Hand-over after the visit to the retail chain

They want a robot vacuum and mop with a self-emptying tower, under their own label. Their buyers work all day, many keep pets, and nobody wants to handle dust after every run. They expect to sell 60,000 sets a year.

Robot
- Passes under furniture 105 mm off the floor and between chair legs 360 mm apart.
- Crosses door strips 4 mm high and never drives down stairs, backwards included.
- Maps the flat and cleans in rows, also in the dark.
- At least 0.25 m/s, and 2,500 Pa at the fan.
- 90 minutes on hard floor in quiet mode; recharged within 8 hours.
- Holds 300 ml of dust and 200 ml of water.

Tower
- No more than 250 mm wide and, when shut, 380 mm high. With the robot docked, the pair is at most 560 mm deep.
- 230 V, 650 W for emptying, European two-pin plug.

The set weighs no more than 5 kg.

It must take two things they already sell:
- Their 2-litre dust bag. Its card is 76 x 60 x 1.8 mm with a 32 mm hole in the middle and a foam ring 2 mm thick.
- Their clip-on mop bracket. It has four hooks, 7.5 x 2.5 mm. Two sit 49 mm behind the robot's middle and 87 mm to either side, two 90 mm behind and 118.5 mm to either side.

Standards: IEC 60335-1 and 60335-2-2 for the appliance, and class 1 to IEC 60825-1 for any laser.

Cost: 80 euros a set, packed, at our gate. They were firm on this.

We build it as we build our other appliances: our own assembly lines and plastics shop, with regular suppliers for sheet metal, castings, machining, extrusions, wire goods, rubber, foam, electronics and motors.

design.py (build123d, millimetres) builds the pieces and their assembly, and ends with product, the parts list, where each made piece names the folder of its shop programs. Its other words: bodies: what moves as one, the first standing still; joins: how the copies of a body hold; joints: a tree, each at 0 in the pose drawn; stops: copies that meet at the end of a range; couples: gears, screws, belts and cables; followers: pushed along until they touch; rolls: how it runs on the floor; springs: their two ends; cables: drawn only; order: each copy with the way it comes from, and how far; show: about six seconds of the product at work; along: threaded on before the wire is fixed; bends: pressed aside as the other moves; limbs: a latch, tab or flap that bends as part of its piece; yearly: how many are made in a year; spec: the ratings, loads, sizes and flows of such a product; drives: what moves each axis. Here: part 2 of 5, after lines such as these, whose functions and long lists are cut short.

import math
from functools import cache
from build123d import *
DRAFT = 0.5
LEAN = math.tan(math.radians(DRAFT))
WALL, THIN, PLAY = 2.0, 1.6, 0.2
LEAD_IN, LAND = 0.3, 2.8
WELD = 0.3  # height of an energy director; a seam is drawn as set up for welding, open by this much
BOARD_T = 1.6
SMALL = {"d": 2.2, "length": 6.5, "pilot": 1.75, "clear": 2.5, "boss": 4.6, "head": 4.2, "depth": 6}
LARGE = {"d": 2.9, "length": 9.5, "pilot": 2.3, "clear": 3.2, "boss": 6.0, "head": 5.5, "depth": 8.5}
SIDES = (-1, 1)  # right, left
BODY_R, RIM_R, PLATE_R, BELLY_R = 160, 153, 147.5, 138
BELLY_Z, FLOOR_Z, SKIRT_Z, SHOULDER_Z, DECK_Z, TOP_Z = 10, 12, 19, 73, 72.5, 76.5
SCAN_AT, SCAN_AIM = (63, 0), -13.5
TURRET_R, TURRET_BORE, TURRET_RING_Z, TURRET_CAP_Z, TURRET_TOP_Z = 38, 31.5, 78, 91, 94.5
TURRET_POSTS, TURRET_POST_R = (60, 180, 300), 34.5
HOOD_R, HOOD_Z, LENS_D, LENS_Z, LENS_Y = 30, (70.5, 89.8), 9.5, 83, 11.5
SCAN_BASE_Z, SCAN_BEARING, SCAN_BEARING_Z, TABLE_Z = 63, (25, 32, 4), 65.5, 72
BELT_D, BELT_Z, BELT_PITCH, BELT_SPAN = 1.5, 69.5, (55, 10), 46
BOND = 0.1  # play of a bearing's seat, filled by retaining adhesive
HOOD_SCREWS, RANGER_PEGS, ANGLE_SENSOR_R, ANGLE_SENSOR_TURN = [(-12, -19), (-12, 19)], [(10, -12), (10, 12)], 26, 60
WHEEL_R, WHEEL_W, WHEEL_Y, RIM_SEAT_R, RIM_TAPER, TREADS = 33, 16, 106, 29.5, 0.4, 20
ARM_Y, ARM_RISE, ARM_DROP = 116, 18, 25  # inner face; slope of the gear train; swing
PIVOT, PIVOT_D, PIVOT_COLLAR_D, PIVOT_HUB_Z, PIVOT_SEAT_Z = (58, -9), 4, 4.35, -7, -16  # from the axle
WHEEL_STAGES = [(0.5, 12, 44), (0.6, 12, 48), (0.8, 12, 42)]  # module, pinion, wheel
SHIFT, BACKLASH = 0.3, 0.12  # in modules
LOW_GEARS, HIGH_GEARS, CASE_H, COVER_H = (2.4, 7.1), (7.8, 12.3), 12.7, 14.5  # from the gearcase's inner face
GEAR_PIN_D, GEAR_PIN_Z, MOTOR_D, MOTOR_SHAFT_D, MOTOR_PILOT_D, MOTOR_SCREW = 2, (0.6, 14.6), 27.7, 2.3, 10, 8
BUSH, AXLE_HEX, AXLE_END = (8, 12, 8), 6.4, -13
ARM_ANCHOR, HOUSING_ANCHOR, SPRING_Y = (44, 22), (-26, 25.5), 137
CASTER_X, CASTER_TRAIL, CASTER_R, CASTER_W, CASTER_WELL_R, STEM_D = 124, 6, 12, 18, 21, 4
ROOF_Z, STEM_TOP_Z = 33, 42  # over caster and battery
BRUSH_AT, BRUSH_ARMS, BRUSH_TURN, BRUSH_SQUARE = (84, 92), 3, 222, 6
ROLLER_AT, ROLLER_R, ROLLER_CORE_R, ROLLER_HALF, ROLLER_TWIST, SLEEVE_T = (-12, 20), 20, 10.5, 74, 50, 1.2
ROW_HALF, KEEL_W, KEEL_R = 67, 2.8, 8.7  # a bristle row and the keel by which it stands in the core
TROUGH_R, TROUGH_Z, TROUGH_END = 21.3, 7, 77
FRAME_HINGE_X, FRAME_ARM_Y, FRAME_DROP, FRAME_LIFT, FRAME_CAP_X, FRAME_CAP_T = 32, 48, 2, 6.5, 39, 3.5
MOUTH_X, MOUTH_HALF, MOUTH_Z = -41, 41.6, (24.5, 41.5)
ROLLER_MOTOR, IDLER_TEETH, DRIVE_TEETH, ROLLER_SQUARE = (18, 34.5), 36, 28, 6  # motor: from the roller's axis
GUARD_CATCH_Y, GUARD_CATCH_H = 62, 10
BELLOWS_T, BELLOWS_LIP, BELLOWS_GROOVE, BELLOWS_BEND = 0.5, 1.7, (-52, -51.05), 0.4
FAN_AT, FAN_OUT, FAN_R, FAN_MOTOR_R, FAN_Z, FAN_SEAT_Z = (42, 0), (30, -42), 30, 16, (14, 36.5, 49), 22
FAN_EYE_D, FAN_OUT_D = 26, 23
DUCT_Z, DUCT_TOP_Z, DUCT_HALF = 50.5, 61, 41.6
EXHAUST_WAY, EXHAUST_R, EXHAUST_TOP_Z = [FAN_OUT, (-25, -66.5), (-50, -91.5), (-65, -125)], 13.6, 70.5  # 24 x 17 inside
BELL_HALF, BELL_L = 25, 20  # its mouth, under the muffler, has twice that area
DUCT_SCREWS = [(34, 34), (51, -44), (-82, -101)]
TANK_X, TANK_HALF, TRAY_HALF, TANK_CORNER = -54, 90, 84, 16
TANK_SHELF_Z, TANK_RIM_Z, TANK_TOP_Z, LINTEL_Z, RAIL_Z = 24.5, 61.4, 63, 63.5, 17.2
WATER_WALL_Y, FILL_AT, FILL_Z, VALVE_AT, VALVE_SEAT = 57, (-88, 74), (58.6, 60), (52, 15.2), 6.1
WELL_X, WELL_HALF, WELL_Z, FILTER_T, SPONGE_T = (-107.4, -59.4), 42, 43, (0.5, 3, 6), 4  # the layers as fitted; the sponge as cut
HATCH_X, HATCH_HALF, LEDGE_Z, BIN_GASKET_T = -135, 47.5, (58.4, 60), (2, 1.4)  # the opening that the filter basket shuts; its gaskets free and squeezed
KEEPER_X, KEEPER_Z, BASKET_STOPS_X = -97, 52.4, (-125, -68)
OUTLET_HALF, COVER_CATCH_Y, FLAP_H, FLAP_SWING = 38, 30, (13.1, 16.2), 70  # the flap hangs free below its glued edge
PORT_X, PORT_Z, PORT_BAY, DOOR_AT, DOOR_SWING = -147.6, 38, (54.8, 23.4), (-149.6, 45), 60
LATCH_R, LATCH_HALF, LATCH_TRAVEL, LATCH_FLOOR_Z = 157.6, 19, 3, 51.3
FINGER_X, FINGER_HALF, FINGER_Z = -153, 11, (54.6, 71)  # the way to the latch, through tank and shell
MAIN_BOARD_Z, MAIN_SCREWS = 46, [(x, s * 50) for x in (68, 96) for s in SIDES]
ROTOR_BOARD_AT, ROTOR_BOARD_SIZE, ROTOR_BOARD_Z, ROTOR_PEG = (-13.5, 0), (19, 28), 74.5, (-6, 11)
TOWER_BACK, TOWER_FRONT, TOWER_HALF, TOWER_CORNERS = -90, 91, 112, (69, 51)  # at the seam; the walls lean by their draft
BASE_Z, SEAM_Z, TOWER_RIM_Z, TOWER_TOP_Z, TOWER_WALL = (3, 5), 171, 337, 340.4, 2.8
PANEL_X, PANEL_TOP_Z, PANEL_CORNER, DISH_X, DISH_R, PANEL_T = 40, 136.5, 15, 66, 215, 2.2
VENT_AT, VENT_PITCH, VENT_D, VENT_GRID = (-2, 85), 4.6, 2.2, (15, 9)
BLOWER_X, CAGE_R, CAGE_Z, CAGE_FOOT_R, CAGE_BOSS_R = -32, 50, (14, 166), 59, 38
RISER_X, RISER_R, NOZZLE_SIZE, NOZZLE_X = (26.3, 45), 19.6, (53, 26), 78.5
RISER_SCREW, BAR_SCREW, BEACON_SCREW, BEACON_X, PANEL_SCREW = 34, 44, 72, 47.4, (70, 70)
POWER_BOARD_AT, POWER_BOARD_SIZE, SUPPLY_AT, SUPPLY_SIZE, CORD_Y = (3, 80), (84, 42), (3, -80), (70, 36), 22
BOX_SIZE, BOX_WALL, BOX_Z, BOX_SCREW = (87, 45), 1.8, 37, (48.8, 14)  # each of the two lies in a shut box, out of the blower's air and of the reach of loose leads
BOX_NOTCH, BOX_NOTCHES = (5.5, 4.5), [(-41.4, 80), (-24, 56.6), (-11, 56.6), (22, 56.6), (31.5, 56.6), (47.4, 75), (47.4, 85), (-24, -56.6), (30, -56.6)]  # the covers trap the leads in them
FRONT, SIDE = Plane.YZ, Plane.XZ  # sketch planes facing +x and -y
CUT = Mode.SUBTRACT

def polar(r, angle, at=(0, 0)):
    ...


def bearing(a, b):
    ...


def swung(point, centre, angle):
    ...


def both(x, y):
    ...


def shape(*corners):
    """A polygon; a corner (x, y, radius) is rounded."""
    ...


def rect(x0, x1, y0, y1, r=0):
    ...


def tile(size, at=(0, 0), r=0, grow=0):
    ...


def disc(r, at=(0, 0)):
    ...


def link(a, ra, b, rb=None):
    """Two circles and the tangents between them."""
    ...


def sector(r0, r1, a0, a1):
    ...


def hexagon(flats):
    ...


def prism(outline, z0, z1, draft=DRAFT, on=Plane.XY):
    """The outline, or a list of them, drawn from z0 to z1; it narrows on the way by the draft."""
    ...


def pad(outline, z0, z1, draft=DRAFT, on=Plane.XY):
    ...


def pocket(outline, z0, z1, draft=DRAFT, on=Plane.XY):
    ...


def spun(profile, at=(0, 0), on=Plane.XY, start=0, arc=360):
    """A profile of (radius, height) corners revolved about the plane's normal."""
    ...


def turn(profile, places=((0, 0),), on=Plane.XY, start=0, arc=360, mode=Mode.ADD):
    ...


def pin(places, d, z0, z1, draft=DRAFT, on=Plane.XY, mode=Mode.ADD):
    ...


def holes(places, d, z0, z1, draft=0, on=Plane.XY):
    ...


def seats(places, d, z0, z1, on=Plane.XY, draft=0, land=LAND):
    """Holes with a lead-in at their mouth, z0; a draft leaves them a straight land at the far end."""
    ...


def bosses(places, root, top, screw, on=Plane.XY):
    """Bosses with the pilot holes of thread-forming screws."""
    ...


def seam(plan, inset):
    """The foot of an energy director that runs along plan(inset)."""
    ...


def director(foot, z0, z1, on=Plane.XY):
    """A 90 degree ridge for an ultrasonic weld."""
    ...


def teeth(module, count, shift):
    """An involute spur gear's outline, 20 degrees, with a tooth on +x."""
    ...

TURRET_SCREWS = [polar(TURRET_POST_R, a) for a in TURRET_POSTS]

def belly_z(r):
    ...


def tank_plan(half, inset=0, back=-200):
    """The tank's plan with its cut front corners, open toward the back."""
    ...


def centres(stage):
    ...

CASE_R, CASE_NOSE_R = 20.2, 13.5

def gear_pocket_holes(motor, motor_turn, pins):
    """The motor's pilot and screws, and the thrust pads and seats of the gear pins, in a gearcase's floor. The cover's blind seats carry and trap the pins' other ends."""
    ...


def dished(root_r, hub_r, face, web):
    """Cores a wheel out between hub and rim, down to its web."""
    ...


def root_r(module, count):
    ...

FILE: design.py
def make_output_gear():
    module, _, wheel = WHEEL_STAGES[2]
    shoulder = WALL - BUSH[2] - PLAY
    with BuildPart() as gear:
        pad(teeth(module, wheel, -SHIFT), *LOW_GEARS, 0)
        dished(root_r(module, wheel), 4, LOW_GEARS[1], LOW_GEARS[0] + 2)
        turn([(0, shoulder), (BUSH[0] / 2 - 0.3, shoulder), (BUSH[0] / 2 - 0.09, shoulder + 0.3), (BUSH[0] / 2 - 0.09, WALL + PLAY), (5.5, WALL + PLAY), (5.5, LOW_GEARS[0]),
              (3.55, LOW_GEARS[0]), (3.5, COVER_H - 0.3), (3.2, COVER_H), (0, COVER_H)])
        pad(hexagon(AXLE_HEX), shoulder, AXLE_END)
        holes([(0, 0)], 4.2, COVER_H, AXLE_END + LARGE["depth"] + THIN, DRAFT)
        seats([(0, 0)], LARGE["pilot"], AXLE_END, AXLE_END + LARGE["depth"])
    return gear.part


WHEEL_Z = (WHEEL_Y - WHEEL_W / 2 - ARM_Y, WHEEL_Y + WHEEL_W / 2 - ARM_Y)


def make_wheel():
    (z0, z1), r, cup, floor = WHEEL_Z, RIM_SEAT_R, BUSH[1] / 2 + 2.4, WALL - BUSH[2] - 0.4
    with BuildPart() as wheel:
        turn([(r, z1), (r - RIM_TAPER, z0), (r - 1.9, z0), (r - 2.2, z1 - 2.4), (cup + 1.9, z1 - 2.4), (cup + 1.8, floor - 1.8), (5.6, floor - 1.8), (5.5, AXLE_END - WALL), (0, AXLE_END - WALL),
              (0, floor), (cup, floor), (cup + 0.1, z1 - 0.6), (r - 3.6, z1 - 0.6), (r - 3, z1)])
        pad([Rot(0, 0, 60 * k + 30) * rect(cup + 1, r - 1, -0.6, 0.6) for k in range(6)], z1 - 2.3, floor - 1.7)
        pocket(hexagon(AXLE_HEX + 0.1), floor, AXLE_END)
        holes([(0, 0)], LARGE["clear"], AXLE_END, AXLE_END - WALL)
    return wheel.part


def make_tyre():
    (z0, z1), r, middle, step = WHEEL_Z, RIM_SEAT_R, sum(WHEEL_Z) / 2, 360 / TREADS
    notch = shape((WHEEL_R - 2, -1.5), (WHEEL_R + 1, -2.6), (WHEEL_R + 1, 2.6), (WHEEL_R - 2, 1.5))
    with BuildPart() as tyre:
        turn([(r, z1), (WHEEL_R - 0.6, z1), (WHEEL_R - 0.06, z1 - 1), (WHEEL_R, middle), (WHEEL_R - 0.06, z0 + 1), (WHEEL_R - 0.6, z0), (r - RIM_TAPER, z0)])
        pocket([Rot(0, 0, step * k) * notch for k in range(TREADS)], z1, middle + 0.8)
        pocket([Rot(0, 0, step * (k + 0.5)) * notch for k in range(TREADS)], z0, middle - 0.8)
    return tyre.part


PIVOT_PIN_L, STEM_L, HEAD_D, HEAD_H = 32, 16, 7, 1.4


def headed_pin(length):
    with BuildPart() as pin_:
        turn([(0, -length), (PIVOT_D / 2 - 0.4, -length), (PIVOT_D / 2, 0.4 - length), (PIVOT_D / 2, 0), (HEAD_D / 2, 0), (HEAD_D / 2, HEAD_H, 0.5), (0, HEAD_H)])
    return pin_.part


def make_pivot_pin():
    """Its collar carries the outer end of the arm's hub."""
    with BuildPart() as pivot:
        add(headed_pin(PIVOT_PIN_L))
        turn([(0, 0), (PIVOT_COLLAR_D / 2, 0), (PIVOT_COLLAR_D / 2, -LAND), (PIVOT_D / 2, -LAND - LEAD_IN), (0, -LAND - LEAD_IN)])
    return pivot.part


def coil(spring):
    with BuildPart() as tube:
        Cylinder(spring["outer"] / 2, spring["fitted_length"], align=(Align.CENTER, Align.CENTER, Align.MIN))
        Cylinder(spring["outer"] / 2 - spring["wire"], spring["fitted_length"], align=(Align.CENTER, Align.CENTER, Align.MIN), mode=CUT)
    return tube.part


ANCHOR_NECK = 1.8
WHEEL_SPRING = {"wire": 0.7, "outer": 5.5, "active_coils": 50, "free_length": 45, "fitted_length": round(math.dist(ARM_ANCHOR, HOUSING_ANCHOR) - ANCHOR_NECK, 1), "ends": "hooks"}


def make_wheel_spring():
    return coil(WHEEL_SPRING)


# ---------------------------------------------------------------- caster and side brushes

def make_caster_fork():
    """About the stem; the wheel trails toward +x."""
    r, top, cheek = CASTER_WELL_R - 1, 2 * CASTER_R + 1.5, CASTER_W / 2 + PLAY
    with BuildPart() as fork:
        turn([(r, BELLY_Z), (r - 0.4, top + 1.8, 2.5), (4.2, top + 1.8), (4, ROOF_Z), (0, ROOF_Z), (0, top), (r - 1.9, top, 0.9), (r - THIN, BELLY_Z)])
        pad([rect(-16, 15.5, s * cheek, s * (cheek + 2.2)) for s in SIDES], top, BELLY_Z)
        for s in SIDES:
            pad(shape((-4, BELLY_Z), (1, 7.2, 2), (CASTER_TRAIL + 4, 7.2, 2), (14, BELLY_Z)), s * (cheek + 0.14), s * (cheek + 2.06), 0, SIDE)
            pin([(CASTER_TRAIL, CASTER_R)], 5, s * cheek, s * (cheek + 1), 0, SIDE)
        holes([(CASTER_TRAIL, CASTER_R)], 2.96, -r - 1, r + 1, 0, SIDE)
        seats([(0, 0)], STEM_D - 0.04, ROOF_Z, top)
    return fork.part


def make_caster_wheel():
    half = CASTER_W / 2
    with BuildPart() as wheel:
        with BuildSketch(Plane.XZ):
            with BuildLine():
                ThreePointArc((8.2, -half), (CASTER_R, 0), (8.2, half))
                Polyline((8.2, half), (7, half), (6.9, 1), (3.4, 1), (3.2, half), (1.72, half), (1.6, LAND), (1.6, -LAND), (1.72, -half), (3.2, -half), (3.4, -1), (6.9, -1), (7, -half), (8.2, -half))
            make_face()
        revolve(axis=Axis.Z)
    return wheel.part


def make_caster_stem():
    return headed_pin(STEM_L)


BRUSH_ARM, ARM_ROOT, ARM_BEND_R, ARM_SLOPE = (4.6, 2.6), (8, 12), 30, 35
TUFT, TUFT_GRIP, TUFT_L = (3, 1.2), 5, 46
ARM_CENTRE = (ARM_ROOT[0], ARM_ROOT[1] - ARM_BEND_R)
TUFT_FROM = polar(ARM_BEND_R, 90 - ARM_SLOPE, ARM_CENTRE)


def sloping(length, thick):
    """From the end of an arm's arch, along its slope."""
    return Pos(*TUFT_FROM) * Rot(0, 0, -ARM_SLOPE) * rect(0, length, -thick / 2, thick / 2)


def straight_tuft():
    """As it is moulded in: its tip would stand 20 below the floor, which is its preload."""
    return prism(sloping(TUFT_L, TUFT[1]), -TUFT[0] / 2, TUFT[0] / 2, 0, SIDE)


def make_bristle_tuft():
    (wide, thick), end, slope = TUFT, polar(TUFT_GRIP, -ARM_SLOPE, TUFT_FROM), math.radians(ARM_SLOPE)
    r = (end[1] - thick / 2) / (1 - math.cos(slope))
    centre = polar(r, 90 - ARM_SLOPE, end)
    with BuildPart() as tuft:
        with BuildSketch(SIDE):
            add([sloping(TUFT_GRIP, thick), Pos(*centre) * sector(r - thick / 2, r + thick / 2, 270 - ARM_SLOPE, 270)])
            add(rect(centre[0], centre[0] + TUFT_L - TUFT_GRIP - r * slope, 0, thick))
        extrude(amount=wide / 2, both=True)
    return tuft.part


def make_side_brush():
    ways = [Rot(0, 0, 360 * k / BRUSH_ARMS) for k in range(BRUSH_ARMS)]
    wide, thick = BRUSH_ARM
    arm = prism(Pos(*ARM_CENTRE) * sector(ARM_BEND_R - thick / 2, ARM_BEND_R + thick / 2, 90 - ARM_SLOPE, 89) + sloping(TUFT_GRIP, thick), -wide / 2, wide / 2, 0, SIDE)
    with BuildPart() as brush:
        turn([(0, 6.8), (6, 6.8), (10, 9.6), (10.1, 11.4), (10, 15.4), (8.4, 15.4), (8.3, 10.6), (5.6, 10.6), (5.5, 15.4), (0, 15.4)])
        add([way * arm for way in ways])
        add([way * straight_tuft() for way in ways], mode=CUT)
        pocket(tile((BRUSH_SQUARE - 0.3,) * 2), 15.4, 9, 0)
    return brush.part


def make_felt_ring():
    with BuildPart() as ring:
        pad(disc(7.5) - disc(3.8), 0, 2.5, 0)
    return ring.part


# ---------------------------------------------------------------- roller module, about the roller's axis

ROLLER_M = WHEEL_STAGES[1][0]
ROLLER_FIRST = polar(centres(WHEEL_STAGES[0]), bearing(ROLLER_MOTOR, (0, 0)), ROLLER_MOTOR)


def idler_at():
    a, b, c = centres((ROLLER_M, IDLER_TEETH, DRIVE_TEETH)), centres((ROLLER_M, WHEEL_STAGES[1][1], IDLER_TEETH)), math.hypot(*ROLLER_FIRST)
    return polar(a, bearing((0, 0), ROLLER_FIRST) + math.degrees(math.acos((a * a + c * c - b * b) / (2 * a * c))))


IDLER_AT = idler_at()
ROLLER_COVER_SCREWS = [(-16.5, 24), (22.7, 12.7), (9.5, 46.3)]
ROLLER_CASE_SCREWS = [(-23.6, 6), (23.6, 6)]
TROUGH_LOW, FRAME_HINGE = TROUGH_Z - ROLLER_AT[1], FRAME_HINGE_X - ROLLER_AT[0]
MOUTH = (MOUTH_X - ROLLER_AT[0], sum(MOUTH_Z) / 2 - ROLLER_AT[1], MOUTH_Z[1] - MOUTH_Z[0])


def arch(r, low=TROUGH_LOW):
    """The trough's section: a half round on drafted legs."""
    with BuildSketch() as s:
        with BuildLine():
            CenterArc((0, 0), r, 0, 180)
            Polyline((-r, 0), (-r + low * LEAN, low), (r - low * LEAN, low), (r, 0))
        make_face()
    return s.sketch


def make_roller_housing():
    outer, (mouth_x, mouth_z, mouth_h) = TROUGH_R + 1.8, MOUTH
    with BuildPart() as housing:
        add(prism(arch(outer), -TROUGH_END, TROUGH_END, 0, SIDE))
        add(prism(rect(-40, 40, -TROUGH_END, TROUGH_END), TROUGH_LOW, 30), mode=Mode.INTERSECT)
        pad(tile((2 * MOUTH_HALF, mouth_h), (0, mouth_z), 3), mouth_x, -5, -DRAFT, FRONT)
        pad([rect(s * 20, s * 26.2, TROUGH_END - 8, TROUGH_END - 0.3) for s in SIDES], TROUGH_LOW, 9)
        pad([rect(s * 22, s * 24.6, y - 5, y + 5) for s in SIDES for y in (-GUARD_CATCH_Y, GUARD_CATCH_Y)], TROUGH_LOW, TROUGH_LOW + GUARD_CATCH_H)
        cheeks = [rect(s * 22, s * 26.2, k * (GUARD_CATCH_Y + 4 + PLAY), k * (GUARD_CATCH_Y + 5.6)) for s in SIDES for k in SIDES]
        pad(cheeks, TROUGH_LOW, TROUGH_LOW + GUARD_CATCH_H - 1)  # beside the guard's fingers, so that the roller's thrust cannot slide it off
        for s in SIDES:
            blade = rect(0, 60, s * (FRAME_ARM_Y - 1.5), s * (FRAME_ARM_Y + 1.5))
            add(prism(shape((22, -4), (FRAME_HINGE + 3.5, -4, 3), (FRAME_HINGE + 3.5, 3.5, 3), (20, 9)), -60, 60, 0, SIDE) & (prism(blade, 0, 10) + prism(blade, 0, -5)))
            turn([(0, 0), (3.2, 0), (3.2, s * 2), (2, s * 2), (2, s * 7.5), (1.6, s * 8), (0, s * 8)], [(FRAME_HINGE, 0)], SIDE.offset(s * FRAME_ARM_Y))
        lift = math.radians(FRAME_LIFT)
        pad(rect(0, 4, -1, 1), outer - 1, (DUCT_Z - ROLLER_AT[1] - FRAME_HINGE * math.sin(lift)) / math.cos(lift))  # the upper stop, under the duct
        add(prism(arch(TROUGH_R), -90, 90, 0, SIDE) & prism(rect(-40, 40, -85, TROUGH_END - WALL), TROUGH_LOW, 30), mode=CUT)
        pocket(tile((2 * MOUTH_HALF - 3, mouth_h - 3), (0, mouth_z), 1.5), mouth_x, -5, DRAFT, FRONT)
        pocket(arch(7.2), -TROUGH_END - 1, 3 - TROUGH_END, 0, SIDE)
        pin(ROLLER_CASE_SCREWS, 4.6, -TROUGH_END, 1 - TROUGH_END, 0, SIDE)
        seats(ROLLER_CASE_SCREWS, SMALL["pilot"], -TROUGH_END, SMALL["depth"] - TROUGH_END, SIDE)
    return housing.part


def roller_case_plan(inset):
    rim = 2.6 - inset
    drive, idler, first = (ROLLER_M * (DRIVE_TEETH / 2 + 1.3) + rim, ROLLER_M * (IDLER_TEETH / 2 + 0.7) + rim, 11.4 + rim)
    return link((0, 0), drive, IDLER_AT, idler) + link(IDLER_AT, idler - 0.1, ROLLER_FIRST, first) + link(ROLLER_FIRST, first - 0.1, ROLLER_MOTOR, CASE_NOSE_R - inset)


def make_roller_gearcase():
    with BuildPart() as case:
        pad(roller_case_plan(0), 0, CASE_H, 1)
        pin(ROLLER_COVER_SCREWS, SMALL["boss"] + 0.7, 0, CASE_H, 1)
        pad([link(at, 3.2, (0, 8), 7) for at in ROLLER_CASE_SCREWS], 0, THIN, 0)
        pocket(roller_case_plan(THIN), CASE_H, WALL, 1)
        pin([(0, 0)], 14, 0, -WALL, 0)
        seats([(0, 0)], 11.2, WALL, -WALL, draft=3)
        gear_pocket_holes(ROLLER_MOTOR, bearing((0, 0), ROLLER_MOTOR), [ROLLER_FIRST, IDLER_AT])
        holes(ROLLER_CASE_SCREWS, SMALL["clear"], 0, THIN)
        seats(ROLLER_COVER_SCREWS, SMALL["pilot"], CASE_H, CASE_H - SMALL["depth"], draft=1)
        mirror(about=Plane.XY, mode=Mode.REPLACE)
    return case.part


def make_roller_gear_cover():
    with BuildPart() as cover:
        pad([roller_case_plan(0.2)] + [disc(SMALL["boss"] / 2 + 0.2, at) for at in ROLLER_COVER_SCREWS], -CASE_H, -COVER_H, 0)
        pin([ROLLER_FIRST, IDLER_AT], 4.6, -COVER_H, -COVER_H - 1.3, 0)
        seats([ROLLER_FIRST, IDLER_AT], GEAR_PIN_D + 0.05, -CASE_H, -GEAR_PIN_Z[1] - PLAY)
        seats([(0, 0)], 4.2, -CASE_H, -COVER_H)
        holes(ROLLER_COVER_SCREWS, SMALL["clear"], -CASE_H, -COVER_H)
    return cover.part


def make_idler_gear():
    with BuildPart() as gear:
        pad(teeth(ROLLER_M, IDLER_TEETH, -SHIFT), *HIGH_GEARS, 0)
        pin([(0, 0)], 4.8, HIGH_GEARS[0], LOW_GEARS[0])
        dished(root_r(ROLLER_M, IDLER_TEETH), 2.5, HIGH_GEARS[1], HIGH_GEARS[0] + 1.8)
        seats([(0, 0)], GEAR_PIN_D + 0.15, LOW_GEARS[0], HIGH_GEARS[1])
    return gear.part


def make_roller_gear():
    with BuildPart() as gear:
        pad(teeth(ROLLER_M, DRIVE_TEETH, SHIFT), *HIGH_GEARS, 0)
        turn([(0, -WALL), (5.2, -WALL), (5.5, 0.3 - WALL), (5.55, LOW_GEARS[0]), (6.2, LOW_GEARS[0]), (6.25, HIGH_GEARS[0]), (2, HIGH_GEARS[0]), (2, COVER_H - 0.3), (1.7, COVER_H), (0, COVER_H)])
        dished(root_r(ROLLER_M, DRIVE_TEETH), 2, HIGH_GEARS[1], HIGH_GEARS[0] + 2)
        pocket(tile((ROLLER_SQUARE + 0.3,) * 2), -WALL, HIGH_GEARS[0])
    return gear.part


FLANGE_R, ROLLER_BEARING = 12.4, (8, 16, 5)  # bearing 688


def keel(grow=0):
    """Under a bristle row: a straight slant across the roller, which the mould can draw, follows the row's twist."""
    r, h, half = ROLLER_CORE_R + SLEEVE_T, ROW_HALF + grow, KEEL_W / 2 + grow
    aside = r * math.sin(math.radians(ROLLER_TWIST * h / (2 * ROLLER_HALF)))
    slant = prism(shape((aside - half, -h), (aside + half, -h), (half - aside, h), (-half - aside, h)), 0, -ROLLER_R, 0, SIDE)
    return slant & prism(disc(r + 20 * grow) - disc(KEEL_R), -h, h, 0)


def keel_grooves():
    return [Rot(0, 0, a) * keel(0.05) for a in (0, 180)]


def make_roller():
    """Along z, its square drive on top."""
    h, r, (_, seat, wide) = ROLLER_HALF, ROLLER_CORE_R, ROLLER_BEARING
    with BuildPart() as roller:
        turn([(seat / 2 + 0.3, -h), (FLANGE_R, -h), (FLANGE_R, 1.4 - h), (r, 1.8 - h), (r, h - 1.2), (FLANGE_R, h - 0.8), (FLANGE_R, h + 0.6), (0, h + 0.6), (0, h - 1.6), (seat / 2 - 1.95, h - 1.6), (seat / 2 - 0.7, wide - h), ((seat + BOND) / 2, wide - h),
              ((seat + BOND) / 2, 0.3 - h)])
        pad(tile((ROLLER_SQUARE,) * 2), h + 0.6, h + 7)
        holes([(0, 0)], 2.6, h - 1.6, h + 5.4, DRAFT)
        add(keel_grooves(), mode=CUT)
    return roller.part


def wound(outline, z0, z1):
    """An outline carried along the roller with its twist."""
    rate = ROLLER_TWIST / (2 * ROLLER_HALF)
    return Solid.extrude_linear_with_rotation(Pos(0, 0, z0) * Rot(0, 0, rate * z0) * outline.face(), (0, 0, z0), (0, 0, z1 - z0), rate * (z1 - z0))


def make_roller_blades():
    r, h = ROLLER_CORE_R, ROLLER_HALF - 2
    blade = shape((r - 0.5, -1.2), (ROLLER_R - 0.05, -0.5), (ROLLER_R - 0.05, 0.5), (r - 0.5, 1.2))
    with BuildPart() as blades:
        add([wound(Rot(0, 0, a) * blade, 1 - h, h - 1) for a in (0, 180)])
        pad(disc(r + SLEEVE_T), -h, h, 0)
        holes([(0, 0)], 2 * r, -h, h)
        add(keel_grooves(), mode=CUT)
    return blades.part


def make_bristle_row():
    """Its keel passes through the sleeve and is bonded on both flanks in the core's groove."""
    r, h = ROLLER_CORE_R, ROW_HALF - 1
    with BuildPart() as row:
        add(wound(shape((-1, r + 0.6), (1, r + 0.6), (1.5, ROLLER_R - 0.1), (-1.5, ROLLER_R - 0.1)), -h, h))
        add(keel())
    return row.part


def make_roller_end_cap():
    """Its stub points along +z, into the roller's bearing, where the guard traps it; z = 0 is the roller's end."""
    bore, _, wide = ROLLER_BEARING
    with BuildPart() as cap:
        pad(arch(TROUGH_R - PLAY), -0.6, -3, 0)
        turn([(0, -0.6), (bore / 2 + 1.1, -0.6), (bore / 2 + 1, 0), (bore / 2 + 0.04, 0), (bore / 2 + 0.04, LAND), (bore / 2 - 0.04, wide - 0.4), (bore / 2 - 0.4, wide), (0, wide)])
        holes([(0, 0)], bore - 3, -3, wide - THIN, 2)
    return cap.part


GUARD_T, GUARD_HOOK = 1.8, 24.8


def barb_slots():
    """Through the guard, up to its barbs; their 35 degree ramps let go at a pull of about 25 N on one end."""
    low, catch, hook = TROUGH_LOW - GUARD_T, TROUGH_LOW + GUARD_CATCH_H, GUARD_HOOK
    slot = lambda s: shape(*[(s * x, z) for x, z in ((hook - 2.2, low), (hook + 0.15, low), (hook, catch - 0.17), (hook - 1.2, catch + 0.67), (hook - 1.6, catch + 0.67))])
    return [prism(slot(s), y - 4.5, y + 4.5, 0, SIDE) for s in SIDES for y in (-GUARD_CATCH_Y, GUARD_CATCH_Y)]


def make_roller_guard():
    top, low, y1, hook = TROUGH_LOW, TROUGH_LOW - GUARD_T, TROUGH_END + PLAY, GUARD_HOOK
    with BuildPart() as guard:
        pad(rect(-27.5, 27.5, -y1 - 2.5, TROUGH_END - 0.5, 2), low, top, 0)
        chamfer(guard.edges().group_by(Axis.Z)[0].sort_by(Axis.X)[-1], 1)
        pad(rect(-14, 14, -y1 - THIN, -y1), top, top + 3, 0)  # keeps the end cap in
        for s in SIDES:
            tip = top + GUARD_CATCH_H + 3.2
            finger = shape(*[(s * x, z) for x, z in ((hook - 0.9, top), (hook + 1.35, top), (hook + 1.2, tip), (hook + 0.4, tip), (hook - 0.9, tip - 2.2))])
            for y in (-GUARD_CATCH_Y, GUARD_CATCH_Y):
                add(prism(finger, -y - 5, 5 - y, 0, SIDE) & prism(rect(-30, 30, y - 4, y + 4), top, tip))
        add(barb_slots(), mode=CUT)
        pocket(rect(-16, 16, 0.5 - ROLLER_HALF, ROLLER_HALF - 0.5, 2), low, top, 0)
        pocket(rect(-20, -18.5, -70.2, 70.2), low, top, 0)
    return guard.part


def make_squeegee():
    """The guard's rubber lip; it lies in x and y, and stands in the guard's slot."""
    with BuildPart() as lip:
        pad(rect(-70, 70, 0, TROUGH_Z - 0.6, 0.5), 0, 1.4, 0)
    return lip.part


def make_pivot_cap():
    with BuildPart() as cap:
        pad(rect(FRAME_HINGE_X - FRAME_CAP_X - 4, 3, -3, 3, 1.5), 0, FRAME_CAP_T)
        holes([(0, 0)], LARGE["clear"], 0, FRAME_CAP_T, DRAFT)
    return cap.part


def bellows_plan(grow):
    return tile((2 * MOUTH_HALF, MOUTH[2]), (0, sum(MOUTH_Z) / 2), 3, grow)


def bellows_tube(share):
    """The passage (0), or the outside of the wall (1)."""
    (x0, x1), slope, cuff = BELLOWS_GROOVE, 1.4 * BELLOWS_T, 1.2
    sections = [(tank_face_x(sum(MOUTH_Z) / 2) - BELLOWS_BEND, BELLOWS_LIP, slope), (x0 - 0.9, -0.1, slope), (x1 + 2, -0.1, slope), (x1 + 5.6, 2.9, slope),
                (MOUTH_X - 0.6, -0.4, slope), (MOUTH_X + 1, -0.4, cuff), (MOUTH_X + 5, -0.4, cuff)]
    with BuildPart(mode=Mode.PRIVATE) as tube:
        loft([FRONT.offset(x) * bellows_plan(grow + share * wall) for x, grow, wall in sections], ruled=True)
    return tube.part


def make_bellows():
    """Along x: a lip that the tank bends back, a groove that grips the notch in the bay's wall, one soft fold, and a cuff stretched over the roller housing's mouth."""
    x0, x1 = BELLOWS_GROOVE
    with BuildPart() as bellows:
        add(bellows_tube(1))
        pad(bellows_plan(2.4), x0 - 0.8, x0, 0, FRONT)
        pad(rect(-MOUTH_HALF - 4, MOUTH_HALF + 4, MOUTH_Z[0] - 4, DUCT_Z + 0.2, 5), x1, x1 + 1.6, 0, FRONT)  # the duct keeps it down
        add(bellows_tube(0), mode=CUT)
    return bellows.part


# ---------------------------------------------------------------- air way and scanner

def intake_plan(inset):
    r = 18.6 - inset
    return shape((TANK_X + 1.2 - inset * 2, inset - DUCT_HALF), (TANK_X + 8, inset - DUCT_HALF), (FAN_AT[0] + r, -r, r - 4), (FAN_AT[0] + r, r, r - 4), (TANK_X + 8, DUCT_HALF - inset), (TANK_X + 1.2 - inset * 2, DUCT_HALF - inset))


def exhaust_plan(inset):
    r, end = EXHAUST_R - inset, EXHAUST_WAY[-1]
    way = [polar(r, bearing(*EXHAUST_WAY[1::-1]), EXHAUST_WAY[0]), *EXHAUST_WAY[1:]]
    heads = [bearing(a, b) % 360 for a, b in zip(way, way[1:])]
    bell = [(0.3 * inset - BELL_L, r), (0.3 * inset - 2, BELL_HALF - inset), (2 * inset, BELL_HALF - inset)]
    banks = {s: [] for s in SIDES}
    for s in SIDES:
        for at, before, after, radius in zip(way, heads[:1] + heads, heads, (r - 0.5, 20 - s * r, 20 - s * r)):
            banks[s].append((*polar(r / math.cos(math.radians(after - before) / 2), (before + after) / 2 + 90 * s, at), radius))
        banks[s] += [swung((end[0] + x, end[1] + s * y), end, heads[-1]) for x, y in bell]
    return shape(*banks[1], *banks[-1][::-1])


def duct_web():
    return shape((0, -50), (30, -38), (30, -15), (0, -20))


def make_air_duct():
    floor, rim = DUCT_Z + 1.5, DUCT_TOP_Z - WELD
    with BuildPart() as duct:
        pad([intake_plan(0), exhaust_plan(0)], DUCT_Z, rim)
        pad([duct_web()] + [link(at, 4, to, 5) for at, to in zip(DUCT_SCREWS, (FAN_AT, FAN_OUT, (-62, -108)))], DUCT_Z, floor, 0)
        pocket([intake_plan(THIN), exhaust_plan(THIN)], rim, floor)
        director([seam(plan, 0.85) & plan(0.1) for plan in (intake_plan, exhaust_plan)], rim, DUCT_TOP_Z)
        holes([FAN_AT], FAN_EYE_D, DUCT_Z, floor)
        holes([FAN_OUT], FAN_OUT_D, DUCT_Z, floor)
        holes(DUCT_SCREWS, LARGE["clear"], DUCT_Z, floor)
    return duct.part

def make_duct_lid():
    with BuildPart() as lid:
        pad([intake_plan(0), duct_web()], DUCT_TOP_Z, DUCT_TOP_Z + 1.5, 0)
        pad(exhaust_plan(0), DUCT_TOP_Z, EXHAUST_TOP_Z)
        pocket(exhaust_plan(THIN), DUCT_TOP_Z, EXHAUST_TOP_Z - 1.5)
        pad([intake_plan(THIN + 0.1) - intake_plan(THIN + 1.1) & rect(-45, 99, -99, 99)], DUCT_TOP_Z, DUCT_TOP_Z - 1, 0)  # locates it for welding
    return lid.part


def make_duct_gasket():
    with BuildPart() as gasket:
        pad(tile((2 * DUCT_HALF + 4, 15), r=1) - tile((2 * DUCT_HALF - 4, 8), r=1), 0, 2, 0)
    return gasket.part


def make_fan_gasket():
    with BuildPart() as gasket:
        pad(link(FAN_AT, 17, FAN_OUT, FAN_OUT_D / 2 + 3), 0, 2, 0)
        holes([FAN_AT], FAN_EYE_D, 0, 2)
        holes([FAN_OUT], FAN_OUT_D, 0, 2)
    return gasket.part


def make_fan_mount():
    r = FAN_MOTOR_R
    with BuildPart() as mount:
        turn([(8, FLOOR_Z), (r + 2.35, FLOOR_Z), (r + 2.6, FAN_SEAT_Z), (r - 0.35, FAN_SEAT_Z), (r - 0.35, FAN_Z[0]), (8, FAN_Z[0])])
    return mount.part


def make_muffler():
    """Open-cell foam of 20 pores an inch, across the exhaust's bell."""
    with BuildPart() as muffler:
        pad(tile((2 * BELL_HALF, EXHAUST_TOP_Z - DUCT_Z), r=1), 0, 5, 0)
    return muffler.part


SCAN_MOTOR_AT, COIL_LEAD = (SCAN_AT[0] + BELT_SPAN, 0), (SCAN_AT[0] + 3.7, 0)
ROTOR_PEGS = both(ROTOR_BOARD_AT[0] + ROTOR_PEG[0], ROTOR_PEG[1])


def make_scanner_base():
    top, outer, foot = SCAN_BASE_Z + 1.8, SCAN_BEARING[1], MAIN_BOARD_Z + BOARD_T
    with BuildPart() as base:
        pad([rect(MAIN_SCREWS[0][0] - 6, MAIN_SCREWS[-1][0] + 6, -56, 56, 6), link(SCAN_AT, 22, SCAN_MOTOR_AT, 14)], SCAN_BASE_Z, top, 0)
        pin(MAIN_SCREWS, 9.8, SCAN_BASE_Z, foot, 1)
        pin([SCAN_AT], outer + 4, top, SCAN_BEARING_Z + LAND + LEAD_IN, 3)
        seats([SCAN_AT], outer + BOND, SCAN_BEARING_Z + LAND + LEAD_IN, SCAN_BEARING_Z, draft=10)
        holes([SCAN_AT], outer - 2, SCAN_BEARING_Z, top, 10)
        holes([SCAN_AT], 3.1, SCAN_BASE_Z, top)  # the data receiver
        holes([COIL_LEAD], 2.2, SCAN_BASE_Z, top)
        holes(MAIN_SCREWS, 6.8, top, foot + 1.8, 1)
        holes(MAIN_SCREWS, LARGE["clear"], foot, foot + 1.8)
        holes([polar(ANGLE_SENSOR_R, ANGLE_SENSOR_TURN, SCAN_AT)], 2.5, SCAN_BASE_Z, top)
        holes([SCAN_MOTOR_AT], 6.1, SCAN_BASE_Z, top)
        holes([(SCAN_MOTOR_AT[0], y) for _, y in both(0, 8.5)], 2.2, SCAN_BASE_Z, top)
    return base.part


def make_turntable():
    (bore, _, wide), r, top = SCAN_BEARING, (BELT_PITCH[0] - BELT_D) / 2, TABLE_Z
    z0, z1 = SCAN_BEARING_Z, SCAN_BEARING_Z + wide
    with BuildPart() as table:
        turn([(bore / 2 - 1.5, z0), (bore / 2 - 0.3, z0), ((bore - BOND) / 2, z1 - LAND), ((bore - BOND) / 2, z1), (bore / 2 + 0.9, z1), (bore / 2 + 1, top - THIN), (r - 1.6, top - THIN), (r - 1.4, BELT_Z - 2.2),
              (r + 2, BELT_Z - 2.2), (r + 2, BELT_Z - 1.2), (r, BELT_Z - 0.8), (r, top - 0.6), (r - 0.2, top), (3, top), (3, top - THIN), (bore / 2 - 1.75, top - THIN)])
        pad([Rot(0, 0, 24 * k) * tile((1.2, 5 if k else 2.5), (r - 0.75, 0)) for k in range(15)], BELT_Z - 2.2, BELT_Z - 4, 0)  # teeth for the angle sensor; the narrow one marks zero
        pin(ROTOR_PEGS, 4.2, top, ROTOR_BOARD_Z, 3)
        pin(ROTOR_PEGS, 2.6, ROTOR_BOARD_Z, ROTOR_BOARD_Z + WALL, 0)
        pin(RANGER_PEGS, 2.4, top, top + 3, 0)
        holes(HOOD_SCREWS, SMALL["clear"], top - THIN, top)
    return table.part


def make_scanner_hood():
    (z0, z1), r = HOOD_Z, (BELT_PITCH[0] - BELT_D) / 2 + 0.1
    with BuildPart() as hood:
        turn([(HOOD_R - 1.8, z0), (HOOD_R, z0), (HOOD_R - 0.2, z1, 0.8), (0, z1), (0, z1 - 1.4), (HOOD_R - 2, z1 - 1.4)])
        pad([Rot(0, 0, a) * rect(r, HOOD_R - 1, -0.6, 0.6) for a in (60, 180, 300)], z0, z1 - 1, -DRAFT)  # centre it on the turntable
        bosses(HOOD_SCREWS, z1 - 1, TABLE_Z, SMALL)
        holes([(s * LENS_Y, LENS_Z) for s in SIDES], LENS_D, 20, HOOD_R + 1, -DRAFT, FRONT)
    return hood.part


PULLEY_Z, PULLEY_BORE = (BELT_Z - 2.6, BELT_Z + 2), 2.5


def make_scanner_pulley():
    (z0, z1), floor = (z - BELT_Z for z in PULLEY_Z), (BELT_PITCH[1] - BELT_D) / 2
    with BuildPart() as pulley:
        turn([(PULLEY_BORE / 2, z0), (floor + 1.25, z0), (floor + 1.25, -1), (floor, -1), (floor, 1), (floor + 1.25, 1), (floor + 1.25, z1), (PULLEY_BORE / 2, z1)])
    return pulley.part


def make_turret_cap():
    ring, cap, r = TURRET_RING_Z, TURRET_CAP_Z, TURRET_R
    with BuildPart() as turret:
        turn([(TURRET_BORE + 0.2, DECK_Z + WALL), (r - 0.5, DECK_Z + WALL), (r - 0.5, TOP_Z), (r, TOP_Z), (r, ring - 0.3), (TURRET_BORE, ring + 0.2)])
        turn([(0, cap + 1.5), (TURRET_BORE - 0.6, cap + 1.5), (TURRET_BORE - 0.2, cap - 0.3), (r, cap + 0.2), (r, TURRET_TOP_Z - 1), (r - 1, TURRET_TOP_Z - 0.2), (r - 1.8, TURRET_TOP_Z - 0.2), (r - 2, TURRET_TOP_Z), (0, TURRET_TOP_Z)])
        for a in TURRET_POSTS:
            waist = shape((-5, ring - 0.6), (5, ring - 0.6), (5, ring - 0.2), (2.1, ring - 0.2, 2.4), (2.1, cap + 0.1, 2.4), (5, cap + 0.1), (5, cap + 0.6), (-5, cap + 0.6), (-5, cap + 0.1), (-2.1, cap + 0.1, 2.4), (-2.1, ring - 0.2, 2.4), (-5, ring - 0.2))
            post = prism(waist, 25, r + 2, 0, FRONT) & spun([(TURRET_BORE, ring - 1), (r - 0.6, ring - 1), (r - 0.6, cap + 1), (TURRET_BORE - 0.2, cap + 1)], start=180)
            add(Rot(0, 0, a) * post)
        seats(TURRET_SCREWS, SMALL["pilot"], DECK_Z + WALL, DECK_Z + WALL + SMALL["depth"])
    return turret.part


# ---------------------------------------------------------------- dust and water tank

def tank_outline(inset=0, half=TANK_HALF):
    return tank_plan(half, inset) & disc(BODY_R - 0.1 - inset)


def tank_face_x(z):
    """The tank's drafted front face."""
    return TANK_X - (TANK_RIM_Z - z) * LEAN


def well_plan(grow=0, r=3):
    return rect(WELL_X[0] - grow, WELL_X[1] + grow, -WELL_HALF - grow, WELL_HALF + grow, r + grow)


def hatch_plan(grow=0, front=0):
    """The bin's opening; it runs out at the tank's front wall."""
    return rect(HATCH_X - grow, 20, -HATCH_HALF - grow, HATCH_HALF + grow, 4 + grow) & rect(-200, front, -99, 99)


def latch_plan(grow=0):
    return rect(-170, PORT_X - 0.1 + grow, -LATCH_HALF - grow, LATCH_HALF + grow) & disc(LATCH_R + min(grow, 1.2))


SHELF_TOP = TANK_SHELF_Z + THIN
PORT_BAY_Z = SHELF_TOP + PORT_BAY[1] / 2
OUTLET_Z = WELL_Z + 1.4 + sum(FILTER_T)
BARB_Z = TANK_RIM_Z - 5.2  # the filter cover snaps under two teeth of the outlet's lintel
TANK_SEAM = (TANK_RIM_Z - SKIRT_Z) * LEAN  # how far the body has narrowed at the tray


def rim_notches():
    """The air's way out at the front, and a finger's way in at the latch."""
    return [prism(rect(TANK_X - 3, TANK_X + 1, -OUTLET_HALF, OUTLET_HALF), OUTLET_Z, TANK_RIM_Z, -DRAFT), prism(rect(-170, 1 - LATCH_R, -FINGER_HALF, FINGER_HALF), FINGER_Z[0], TANK_RIM_Z, -DRAFT)]


def make_tank_body():
    bay, rim = tile(PORT_BAY, (0, PORT_BAY_Z), 1), TANK_RIM_Z - WELD
    inside = tank_outline(1.7)
    dust = inside & rect(-200, 0, -200, WATER_WALL_Y)
    with BuildPart() as body:
        pad(tank_outline(), TANK_RIM_Z, SKIRT_Z)
        pocket(dust - rect(-200, PORT_X + THIN + 0.3, -PORT_BAY[0] / 2 - 1.7, PORT_BAY[0] / 2 + 1.7), TANK_RIM_Z, SHELF_TOP)
        pocket(dust & rect(-200, -140, -40, 40), TANK_RIM_Z, LATCH_FLOOR_Z)
        pad(latch_plan(1.7), LATCH_FLOOR_Z, TANK_RIM_Z)
        pocket(latch_plan(PLAY), LATCH_FLOOR_Z, TANK_RIM_Z, -DRAFT)
        pocket(inside & rect(-200, 0, WATER_WALL_Y + THIN, 200), TANK_RIM_Z, TANK_SHELF_Z)
        pocket(tank_outline(TANK_SEAM + 1.7), SKIRT_Z, TANK_SHELF_Z)
        pocket(bay, PORT_X, -165, -DRAFT, FRONT)
        pocket(tile((40, 13), (0, PORT_Z - 2.5), 2), PORT_X, PORT_X + 3, 0, FRONT)
        pocket(tile((2 * MOUTH_HALF - 4, MOUTH[2] - 4), (0, sum(MOUTH_Z) / 2), 2), TANK_X + 1, TANK_X - 3, 0, FRONT)
        add(rim_notches(), mode=CUT)
        pocket(tile((400, 400)), rim, TANK_RIM_Z, 0)
        director(seam(tank_outline, 0.85) - hatch_plan(4) - rect(-170, PORT_X, -LATCH_HALF - 0.4, LATCH_HALF + 0.4), rim, TANK_RIM_Z)
        director(tile((400, 2 * WELD + 0.1), (0, WATER_WALL_Y + THIN / 2)) & tank_outline(0.6), rim, TANK_RIM_Z)
        director(seam(lambda grow: rect(-170, PORT_X - 0.1 - grow, grow - LATCH_HALF, LATCH_HALF - grow), -0.95) & tank_outline(0.6), rim, TANK_RIM_Z)
    return body.part


def make_tank_tray():
    keel = lambda lift: spun([(BELLY_R - 0.2 * lift, BELLY_Z + lift), (170, belly_z(170) + 1.1 * lift), (170, 0), (BELLY_R - 0.2 * lift, 0)], start=90, arc=180)
    narrow = TRAY_HALF - 0.2
    with BuildPart() as tray:
        pad(tank_outline(TANK_SEAM, narrow), RAIL_Z, BELLY_Z)
        pad(tank_outline(TANK_SEAM), RAIL_Z, SKIRT_Z - WELD, 0)
        add(keel(0), mode=CUT)
        add(prism(tank_outline(TANK_SEAM + 1.7, narrow), SKIRT_Z, BELLY_Z + THIN) - keel(THIN), mode=CUT)
        tongue = tank_outline(TANK_SEAM + 1.8) - tank_outline(TANK_SEAM + 3)
        pad([tongue & rect(-200, 0, s * (narrow - 1.2), s * 99) for s in SIDES], SKIRT_Z - WELD, SKIRT_Z + 1.2, 0)  # locates it for welding
        director(seam(tank_outline, TANK_SEAM + 0.85), SKIRT_Z - WELD, SKIRT_Z)
        holes([VALVE_AT], VALVE_SEAT, TANK_X + 1, TANK_X - 3, 0, FRONT)
    return tray.part


def basket_stops(inset):
    """Where the basket stands on the lid, so that the suction squeezes the gasket no further."""
    return [rect(x - 3, x + 3, s * (HATCH_HALF - 2.4), s * (HATCH_HALF - inset)) for x in BASKET_STOPS_X for s in SIDES]


def make_tank_lid():
    """It shuts the water's room, and frames the bin's opening."""
    nail, (ledge, seat) = (FILL_AT[0] - 12, FILL_AT[1]), LEDGE_Z
    tongue = tank_outline(1.8) - tank_outline(3)
    with BuildPart() as lid:
        pad(tank_outline(), TANK_RIM_Z, TANK_TOP_Z, 0)
        pad([tongue & rect(-200, 0, s * (WATER_WALL_Y + 2), s * 99) for s in SIDES], TANK_RIM_Z, TANK_RIM_Z - 1.5, 0)  # locates it for welding
        pad(hatch_plan(5.5, TANK_X - 1.8), TANK_RIM_Z, ledge, 0)
        pad([rect(KEEPER_X - 6, KEEPER_X + 6, s * HATCH_HALF, s * (HATCH_HALF + WALL)) for s in SIDES], ledge, KEEPER_Z)
        pad(link(FILL_AT, 11.2, nail, 6.5), TANK_RIM_Z, FILL_Z[0], 0)
        pocket(hatch_plan(3.9), TANK_TOP_Z, seat, 0)
        pocket(hatch_plan(), seat, ledge, 0)
        pad(basket_stops(0), seat, ledge, 0)
        for s in SIDES:  # the keepers' edges lie flat on the barbs
            pocket(shape((s * HATCH_HALF, KEEPER_Z), (s * (HATCH_HALF + 0.4), KEEPER_Z), (s * HATCH_HALF, KEEPER_Z + 0.28)), KEEPER_X - 7, KEEPER_X + 7, 0, FRONT)
        pocket(link(FILL_AT, 9.7, nail, 5), TANK_TOP_Z, FILL_Z[1], 0)  # a finger nail gets under the cap
        holes([FILL_AT], 14, *FILL_Z)
        pocket(rect(-170, FINGER_X + 0.6, -LATCH_HALF, LATCH_HALF), TANK_RIM_Z, TANK_TOP_Z, 0)
    return lid.part


BASKET_FACE_X = WELL_X[1] + 2.3


def make_filter_basket():
    """It lifts out by its grip with the filters in it, and leaves the bin open, 79 x 95, to be tipped out and wiped."""
    (x0, x1), y, tip = WELL_X, HATCH_HALF - PLAY, KEEPER_Z - 3
    with BuildPart() as basket:
        pad(hatch_plan(3.7, TANK_X), TANK_RIM_Z, TANK_TOP_Z, 0)
        pad([well_plan(2.3), rect(BASKET_FACE_X - THIN, BASKET_FACE_X, -y, y)], TANK_RIM_Z, WELL_Z)
        pocket(shape((BASKET_FACE_X - 1, WELL_Z), (BASKET_FACE_X, WELL_Z), (BASKET_FACE_X, WELL_Z + 2)), -HATCH_HALF, HATCH_HALF, 0, SIDE)  # rides over the outlet's gasket
        pad(rect(HATCH_X + 1.4, x0 - 1, -19.6, 19.6, 1), TANK_RIM_Z, 53.4)
        pad(basket_stops(0.4), TANK_RIM_Z, LEDGE_Z[1], 0)
        pocket([rect(HATCH_X + 3, x0 - 3, s, s * 18, 2) for s in SIDES], TANK_TOP_Z, 55)  # for finger and thumb
        for s in SIDES:  # barbs of 0.55; their 55 degree ramps let go at about 30 N
            barb = ((y - 1.2, TANK_RIM_Z), (y, TANK_RIM_Z), (y - 0.05, KEEPER_Z + 0.45), (y + 0.8, KEEPER_Z - 0.14), (y + 0.8, KEEPER_Z - 0.9), (y - 0.3, tip), (y - 1.1, tip))
            add(prism(shape(*[(s * a, z) for a, z in barb]), KEEPER_X - 5, KEEPER_X + 5, 0, FRONT) & prism(tile((8, 200), (KEEPER_X, 0)), TANK_RIM_Z, tip))
        pocket(well_plan(), TANK_RIM_Z, WELL_Z + 1.4)
        pocket(rect(x0 - 1.1, 0, -WELL_HALF - 1.1, WELL_HALF + 1.1, 4), TANK_RIM_Z, TANK_TOP_Z, 0)
        lintel_teeth = [rect(s * COVER_CATCH_Y - 3, s * COVER_CATCH_Y + 3, BARB_Z + 0.05, TANK_RIM_Z) for s in SIDES]
        pocket(rect(-OUTLET_HALF, OUTLET_HALF, OUTLET_Z, TANK_RIM_Z - THIN) - lintel_teeth, x1 - 1, x1 + 3, 0, FRONT)
        pocket([tile(((x1 - x0) / 2 - 4, 24), ((x0 + x1) / 2 + k * ((x1 - x0) / 4 - 1), y), 2) for k in SIDES for y in (-26, 0, 26)], WELL_Z, WELL_Z + 1.4, 0)
    return basket.part


def make_bin_gasket():
    with BuildPart() as gasket:
        pad(hatch_plan(3.7, TANK_X - 1.8) - hatch_plan(PLAY), 0, BIN_GASKET_T[0], 0)
    return gasket.part


def make_outlet_gasket():
    """Round the air's outlet, between basket and tank, so that no air passes the filters by."""
    with BuildPart() as gasket:
        pad(rect(PLAY - HATCH_HALF, HATCH_HALF - PLAY, OUTLET_Z - 5, TANK_RIM_Z) - rect(-OUTLET_HALF, OUTLET_HALF, OUTLET_Z, TANK_TOP_Z), 0, BIN_GASKET_T[0], 0)
    return gasket.part


def make_filter_cover():
    x0, x1 = WELL_X
    with BuildPart() as cover:
        pad(rect(x0 - 0.9, TANK_X, -WELL_HALF - 0.9, WELL_HALF + 0.9, 3.8), TANK_RIM_Z, TANK_TOP_Z, 0)
        pad(well_plan(-0.1) - well_plan(-1.3), TANK_RIM_Z, OUTLET_Z)
        pocket(rect(x1 - 4, 0, -99, 99), OUTLET_Z, TANK_RIM_Z)  # the air leaves toward the front, where a finger lifts the cover's edge
        tip = BARB_Z - 2
        barb = shape((x1 - 1.25, TANK_RIM_Z), (x1 - 0.2, TANK_RIM_Z), (x1 - 0.2, BARB_Z + 0.12), (x1 + 0.45, BARB_Z - 0.33), (x1 + 0.45, BARB_Z - 0.7), (x1 - 0.4, tip), (x1 - 1.15, tip))
        for y in (-COVER_CATCH_Y, COVER_CATCH_Y):
            add(prism(barb, -y - 4, 4 - y, 0, SIDE) & prism(tile((20, 6), (x1, y)), TANK_RIM_Z, tip))
    return cover.part


def filter_layer(thickness, grow):
    with BuildPart() as layer:
        pad(well_plan(grow), 0, thickness, 0)
    return layer.part


def make_filter_mesh():
    return filter_layer(FILTER_T[0], -0.2)


def make_filter_sponge():
    """Cut oversize: it seals on the well's wall and under the fine filter's frame."""
    return filter_layer(SPONGE_T, 0.4)


def make_fine_filter():
    (x0, x1), t = WELL_X, FILTER_T[2]
    pleats = [(x0 + 2 + k * (x1 - x0 - 4) / 22, 0.3 + (t - 1) * (k % 2)) for k in range(23)]
    with BuildPart() as pack:
        pad(well_plan(-0.2) - well_plan(-2.2), 0, t, 0)
        pad(shape(*pleats, *[(x, z + 0.5) for x, z in pleats[::-1]]), 2 - WELL_HALF, WELL_HALF - 2, 0, SIDE)
    return pack.part


def make_fill_cap():
    with BuildPart() as cap:
        turn([(0, 62.4), (9.4, 62.4), (9.4, FILL_Z[1]), (7.3, FILL_Z[1]), (7.3, FILL_Z[0]), (7.7, 58.2), (7.7, 57.6), (6.4, 55.5), (5.2, 55.5), (5.2, 60.6), (0, 60.6)])
        holes([(0, 0)], 1.3, 60.6, 62.4)  # lets air in as the pump draws
    return cap.part


def make_inlet_flap():
    with BuildPart() as flap:
        pad(rect(-MOUTH_HALF, MOUTH_HALF, 0, FLAP_H[1], 1), 0, 0.5, 0)
    return flap.part


LATCH_Z = (LATCH_FLOOR_Z + LATCH_TRAVEL, TANK_RIM_Z)
LATCH_SPRING = {"wire": 0.35, "outer": 3.6, "active_coils": 7, "free_length": 11, "fitted_length": round(LATCH_Z[1] - 1.4 - LATCH_FLOOR_Z, 1), "ends": "closed"}
LATCH_SPRING_AT = (PORT_X - 2.2, 0)


def make_tank_latch():
    """A finger presses the shelf between its two barbs, and pulls the tank out by the shelf's lip."""
    (z0, z1), x0, x1, shelf = LATCH_Z, FINGER_X - 3.4, PORT_X - 0.1, FINGER_Z[0] + LATCH_TRAVEL + PLAY
    barb = shape((x0, z1), (FINGER_X + 0.4, z1), (FINGER_X + 0.3, LINTEL_Z - 0.3), (x0 + 0.8, LINTEL_Z + 2.5), (x0 + 0.05, LINTEL_Z + 2.5))
    with BuildPart() as latch:
        pad(latch_plan(), z1, z0)
        for s in SIDES:
            pad(barb, s * (FINGER_HALF + 1), s * (LATCH_HALF - 1), 0, SIDE)
        pocket(rect(-170, FINGER_X, -FINGER_HALF, FINGER_HALF), z1, shelf)
        pad(rect(x0 - 0.7, x0 + 0.3, 2 - FINGER_HALF, FINGER_HALF - 2), shelf, shelf + 0.8, 0)
        pocket([rect(FINGER_X + 1.3, x1 - 1.2, s * 3.4, s * FINGER_HALF) for s in SIDES] + [rect(FINGER_X + 1.2, x1 + 1, -2.1, 2.1)], z0, z1 - 1.4)
        pocket([rect(x0 + 1.4, x1 - 1.2, s * (FINGER_HALF + 1.4), s * (LATCH_HALF - 1.4)) for s in SIDES], z0, z1 - 1.4)
    return latch.part


def make_latch_spring():
    return coil(LATCH_SPRING)


def make_emptying_door():
    """About its hinge; it hangs along -y and z is the hinge's axis."""
    lip, half = PORT_X - DOOR_AT[0], PORT_BAY[0] / 2
    with BuildPart() as door:
        pad(rect(lip - THIN, lip, -17, -2.8), -23.2, 23.2, 0)
        pad(shape((lip - THIN, -3), (lip, -3), (lip, 0), (0, 0)), -21.5, 21.5, 0)
        pin([(0, 0)], 3, 0.5 - half, half - 0.5, 0)
    return door.part


def make_port_frame():
    (w, h), at, face, back = PORT_BAY, (0, PORT_BAY_Z), PORT_X - WELD, DOOR_AT[0] - 1.6 - WELD
    with BuildPart() as frame:
        pad(tile(PORT_BAY, at, 1, -0.02), face, -165, -DRAFT, FRONT)
        pocket(tile((w - 4.4, h - 2.8), at, 0.5), face, -165, -DRAFT, FRONT)
        director(seam(lambda inset: tile(PORT_BAY, at, 2, -inset), 0.7), face, PORT_X, FRONT)
        pocket(shape((back, DOOR_AT[1] - 1.6, 1.5), (PORT_X + 1, DOOR_AT[1] - 1.65), (PORT_X + 1, DOOR_AT[1] + 1.65), (back, DOOR_AT[1] + 1.6, 1.5)), -w, w, 0, SIDE)
        add(prism(disc(BODY_R - 0.3), 0, TOP_Z, 0), mode=Mode.INTERSECT)
    return frame.part


# ---------------------------------------------------------------- tower, about its own centre

def tower_plan(z, inset=0):
    grow = (z - SEAM_Z) * LEAN - inset
    (back_r, front_r), x0, x1, y = (r + grow for r in TOWER_CORNERS), TOWER_BACK - grow, TOWER_FRONT + grow, TOWER_HALF + grow
    return shape((x0, -y, back_r), (x1, -y, front_r), (x1, y, front_r), (x0, y, back_r))


def tower_block(z0, z1, inset=0):
    return prism(tower_plan(z1, inset), z1, z0)


def dish(grow=0):
    """The hollow of the dock, which follows the robot's back."""
    return disc(DISH_R + grow, (DISH_X + DISH_R, 0))


def panel_side(grow=0, taper=0):
    """The dock panel's outline as seen from the side."""
    x0, top, low, reach = PANEL_X - grow, PANEL_TOP_Z + grow, BASE_Z[1] - 20 * grow, 70
    return shape((x0, low), (x0 + reach, low + reach * taper), (x0 + reach, top - reach * taper), (x0 + (top - low) * LEAN, top, PANEL_CORNER + grow))


CAGE_FEET = [polar(CAGE_FOOT_R, 45 + 90 * k, (BLOWER_X, 0)) for k in range(4)]
CAGE_BOSSES = [polar(CAGE_BOSS_R, 45 + 90 * k, (BLOWER_X, 0)) for k in range(4)]
TOWER_BOARD_Z, BLOWER_SEAT_Z, BLOWER_FOOT_Z, CORD_GRIP = 12, 36, 48, (10, 8)
POWER_BOARD_SCREWS = [(POWER_BOARD_AT[0] + a * (POWER_BOARD_SIZE[0] / 2 - 4), POWER_BOARD_AT[1] + b * (POWER_BOARD_SIZE[1] / 2 - 4)) for a in SIDES for b in SIDES]
SUPPLY_SCREWS = [(SUPPLY_AT[0] + a * (SUPPLY_SIZE[0] / 2 - 3.5), SUPPLY_AT[1] + b * (SUPPLY_SIZE[1] / 2 - 3.5)) for a in SIDES for b in SIDES]

BOX_SCREWS = [(POWER_BOARD_AT[0] + k * BOX_SCREW[0], s * (POWER_BOARD_AT[1] + k * BOX_SCREW[1])) for s in SIDES for k in SIDES]


def make_tower_base():
    z0, z1 = BASE_Z
    with BuildPart() as base:
        pad(tower_plan(z1) - dish(-3), z0, z1, 0)
        rim = tower_plan(z1, TOWER_WALL + 0.1) - tower_plan(z1, TOWER_WALL + 1.5)
        pad([rim & rect(-99, PANEL_X - 2, s * 50, s * 120) for s in SIDES], z1, z1 + 3, 0)
        bosses(CAGE_FEET, z1, CAGE_Z[0], LARGE)
        bosses(POWER_BOARD_SCREWS + SUPPLY_SCREWS, z1, TOWER_BOARD_Z, SMALL)
        turn([(18, 46), (18.5, z1), (0, z1), (0, BLOWER_SEAT_Z), (16, BLOWER_SEAT_Z), (16.1, 46)], [(BLOWER_X, 0)])
        holes([(BLOWER_X, 0)], 33, z0, BLOWER_SEAT_Z - WALL, DRAFT)
        pad([rect(RISER_X[0], RISER_X[1], y - 0.8, y + 0.8) for y in (-15, 15)], z1, PORT_Z - NOZZLE_SIZE[1] / 2 - 0.3)  # under the riser
        holes(both(*PANEL_SCREW), LARGE["clear"], z0, z1)
        pad([tile(BOX_SIZE, at, 1.2, BOX_WALL) - tile(BOX_SIZE, at, 1.2, -0.2) for at in (POWER_BOARD_AT, SUPPLY_AT)], z1, BOX_Z)
        pocket([tile((BOX_NOTCH[0],) * 2, at) for at in BOX_NOTCHES], BOX_Z, BOX_Z - BOX_NOTCH[1])
        pin(BOX_SCREWS, 7.6, BOX_Z, z1, -DRAFT)
        holes(BOX_SCREWS, 4.8, z0, BOX_Z - SMALL["depth"] - THIN, DRAFT)
        seats(BOX_SCREWS, SMALL["pilot"], BOX_Z, BOX_Z - SMALL["depth"])
    return base.part


def make_board_cover():
    """Flat, so that it fits the right box turned over."""
    ears = [(k * BOX_SCREW[0], k * BOX_SCREW[1]) for k in SIDES]
    with BuildPart() as cover:
        pad([tile(BOX_SIZE, (0, 0), 1.2, BOX_WALL)] + [link(at, 3.8, (0, at[1])) for at in ears], -BOX_WALL / 2, BOX_WALL / 2, 0)
        holes(ears, SMALL["clear"], -BOX_WALL, BOX_WALL)
    return cover.part


def vent():
    (columns, rows), (x, z) = VENT_GRID, VENT_AT
    cut_off = lambda row: max(abs(row - rows // 2) - 2, 0)
    return [(x + (k - columns // 2) * VENT_PITCH, z + (row - rows // 2) * VENT_PITCH) for row in range(rows) for k in range(cut_off(row), columns - cut_off(row))]
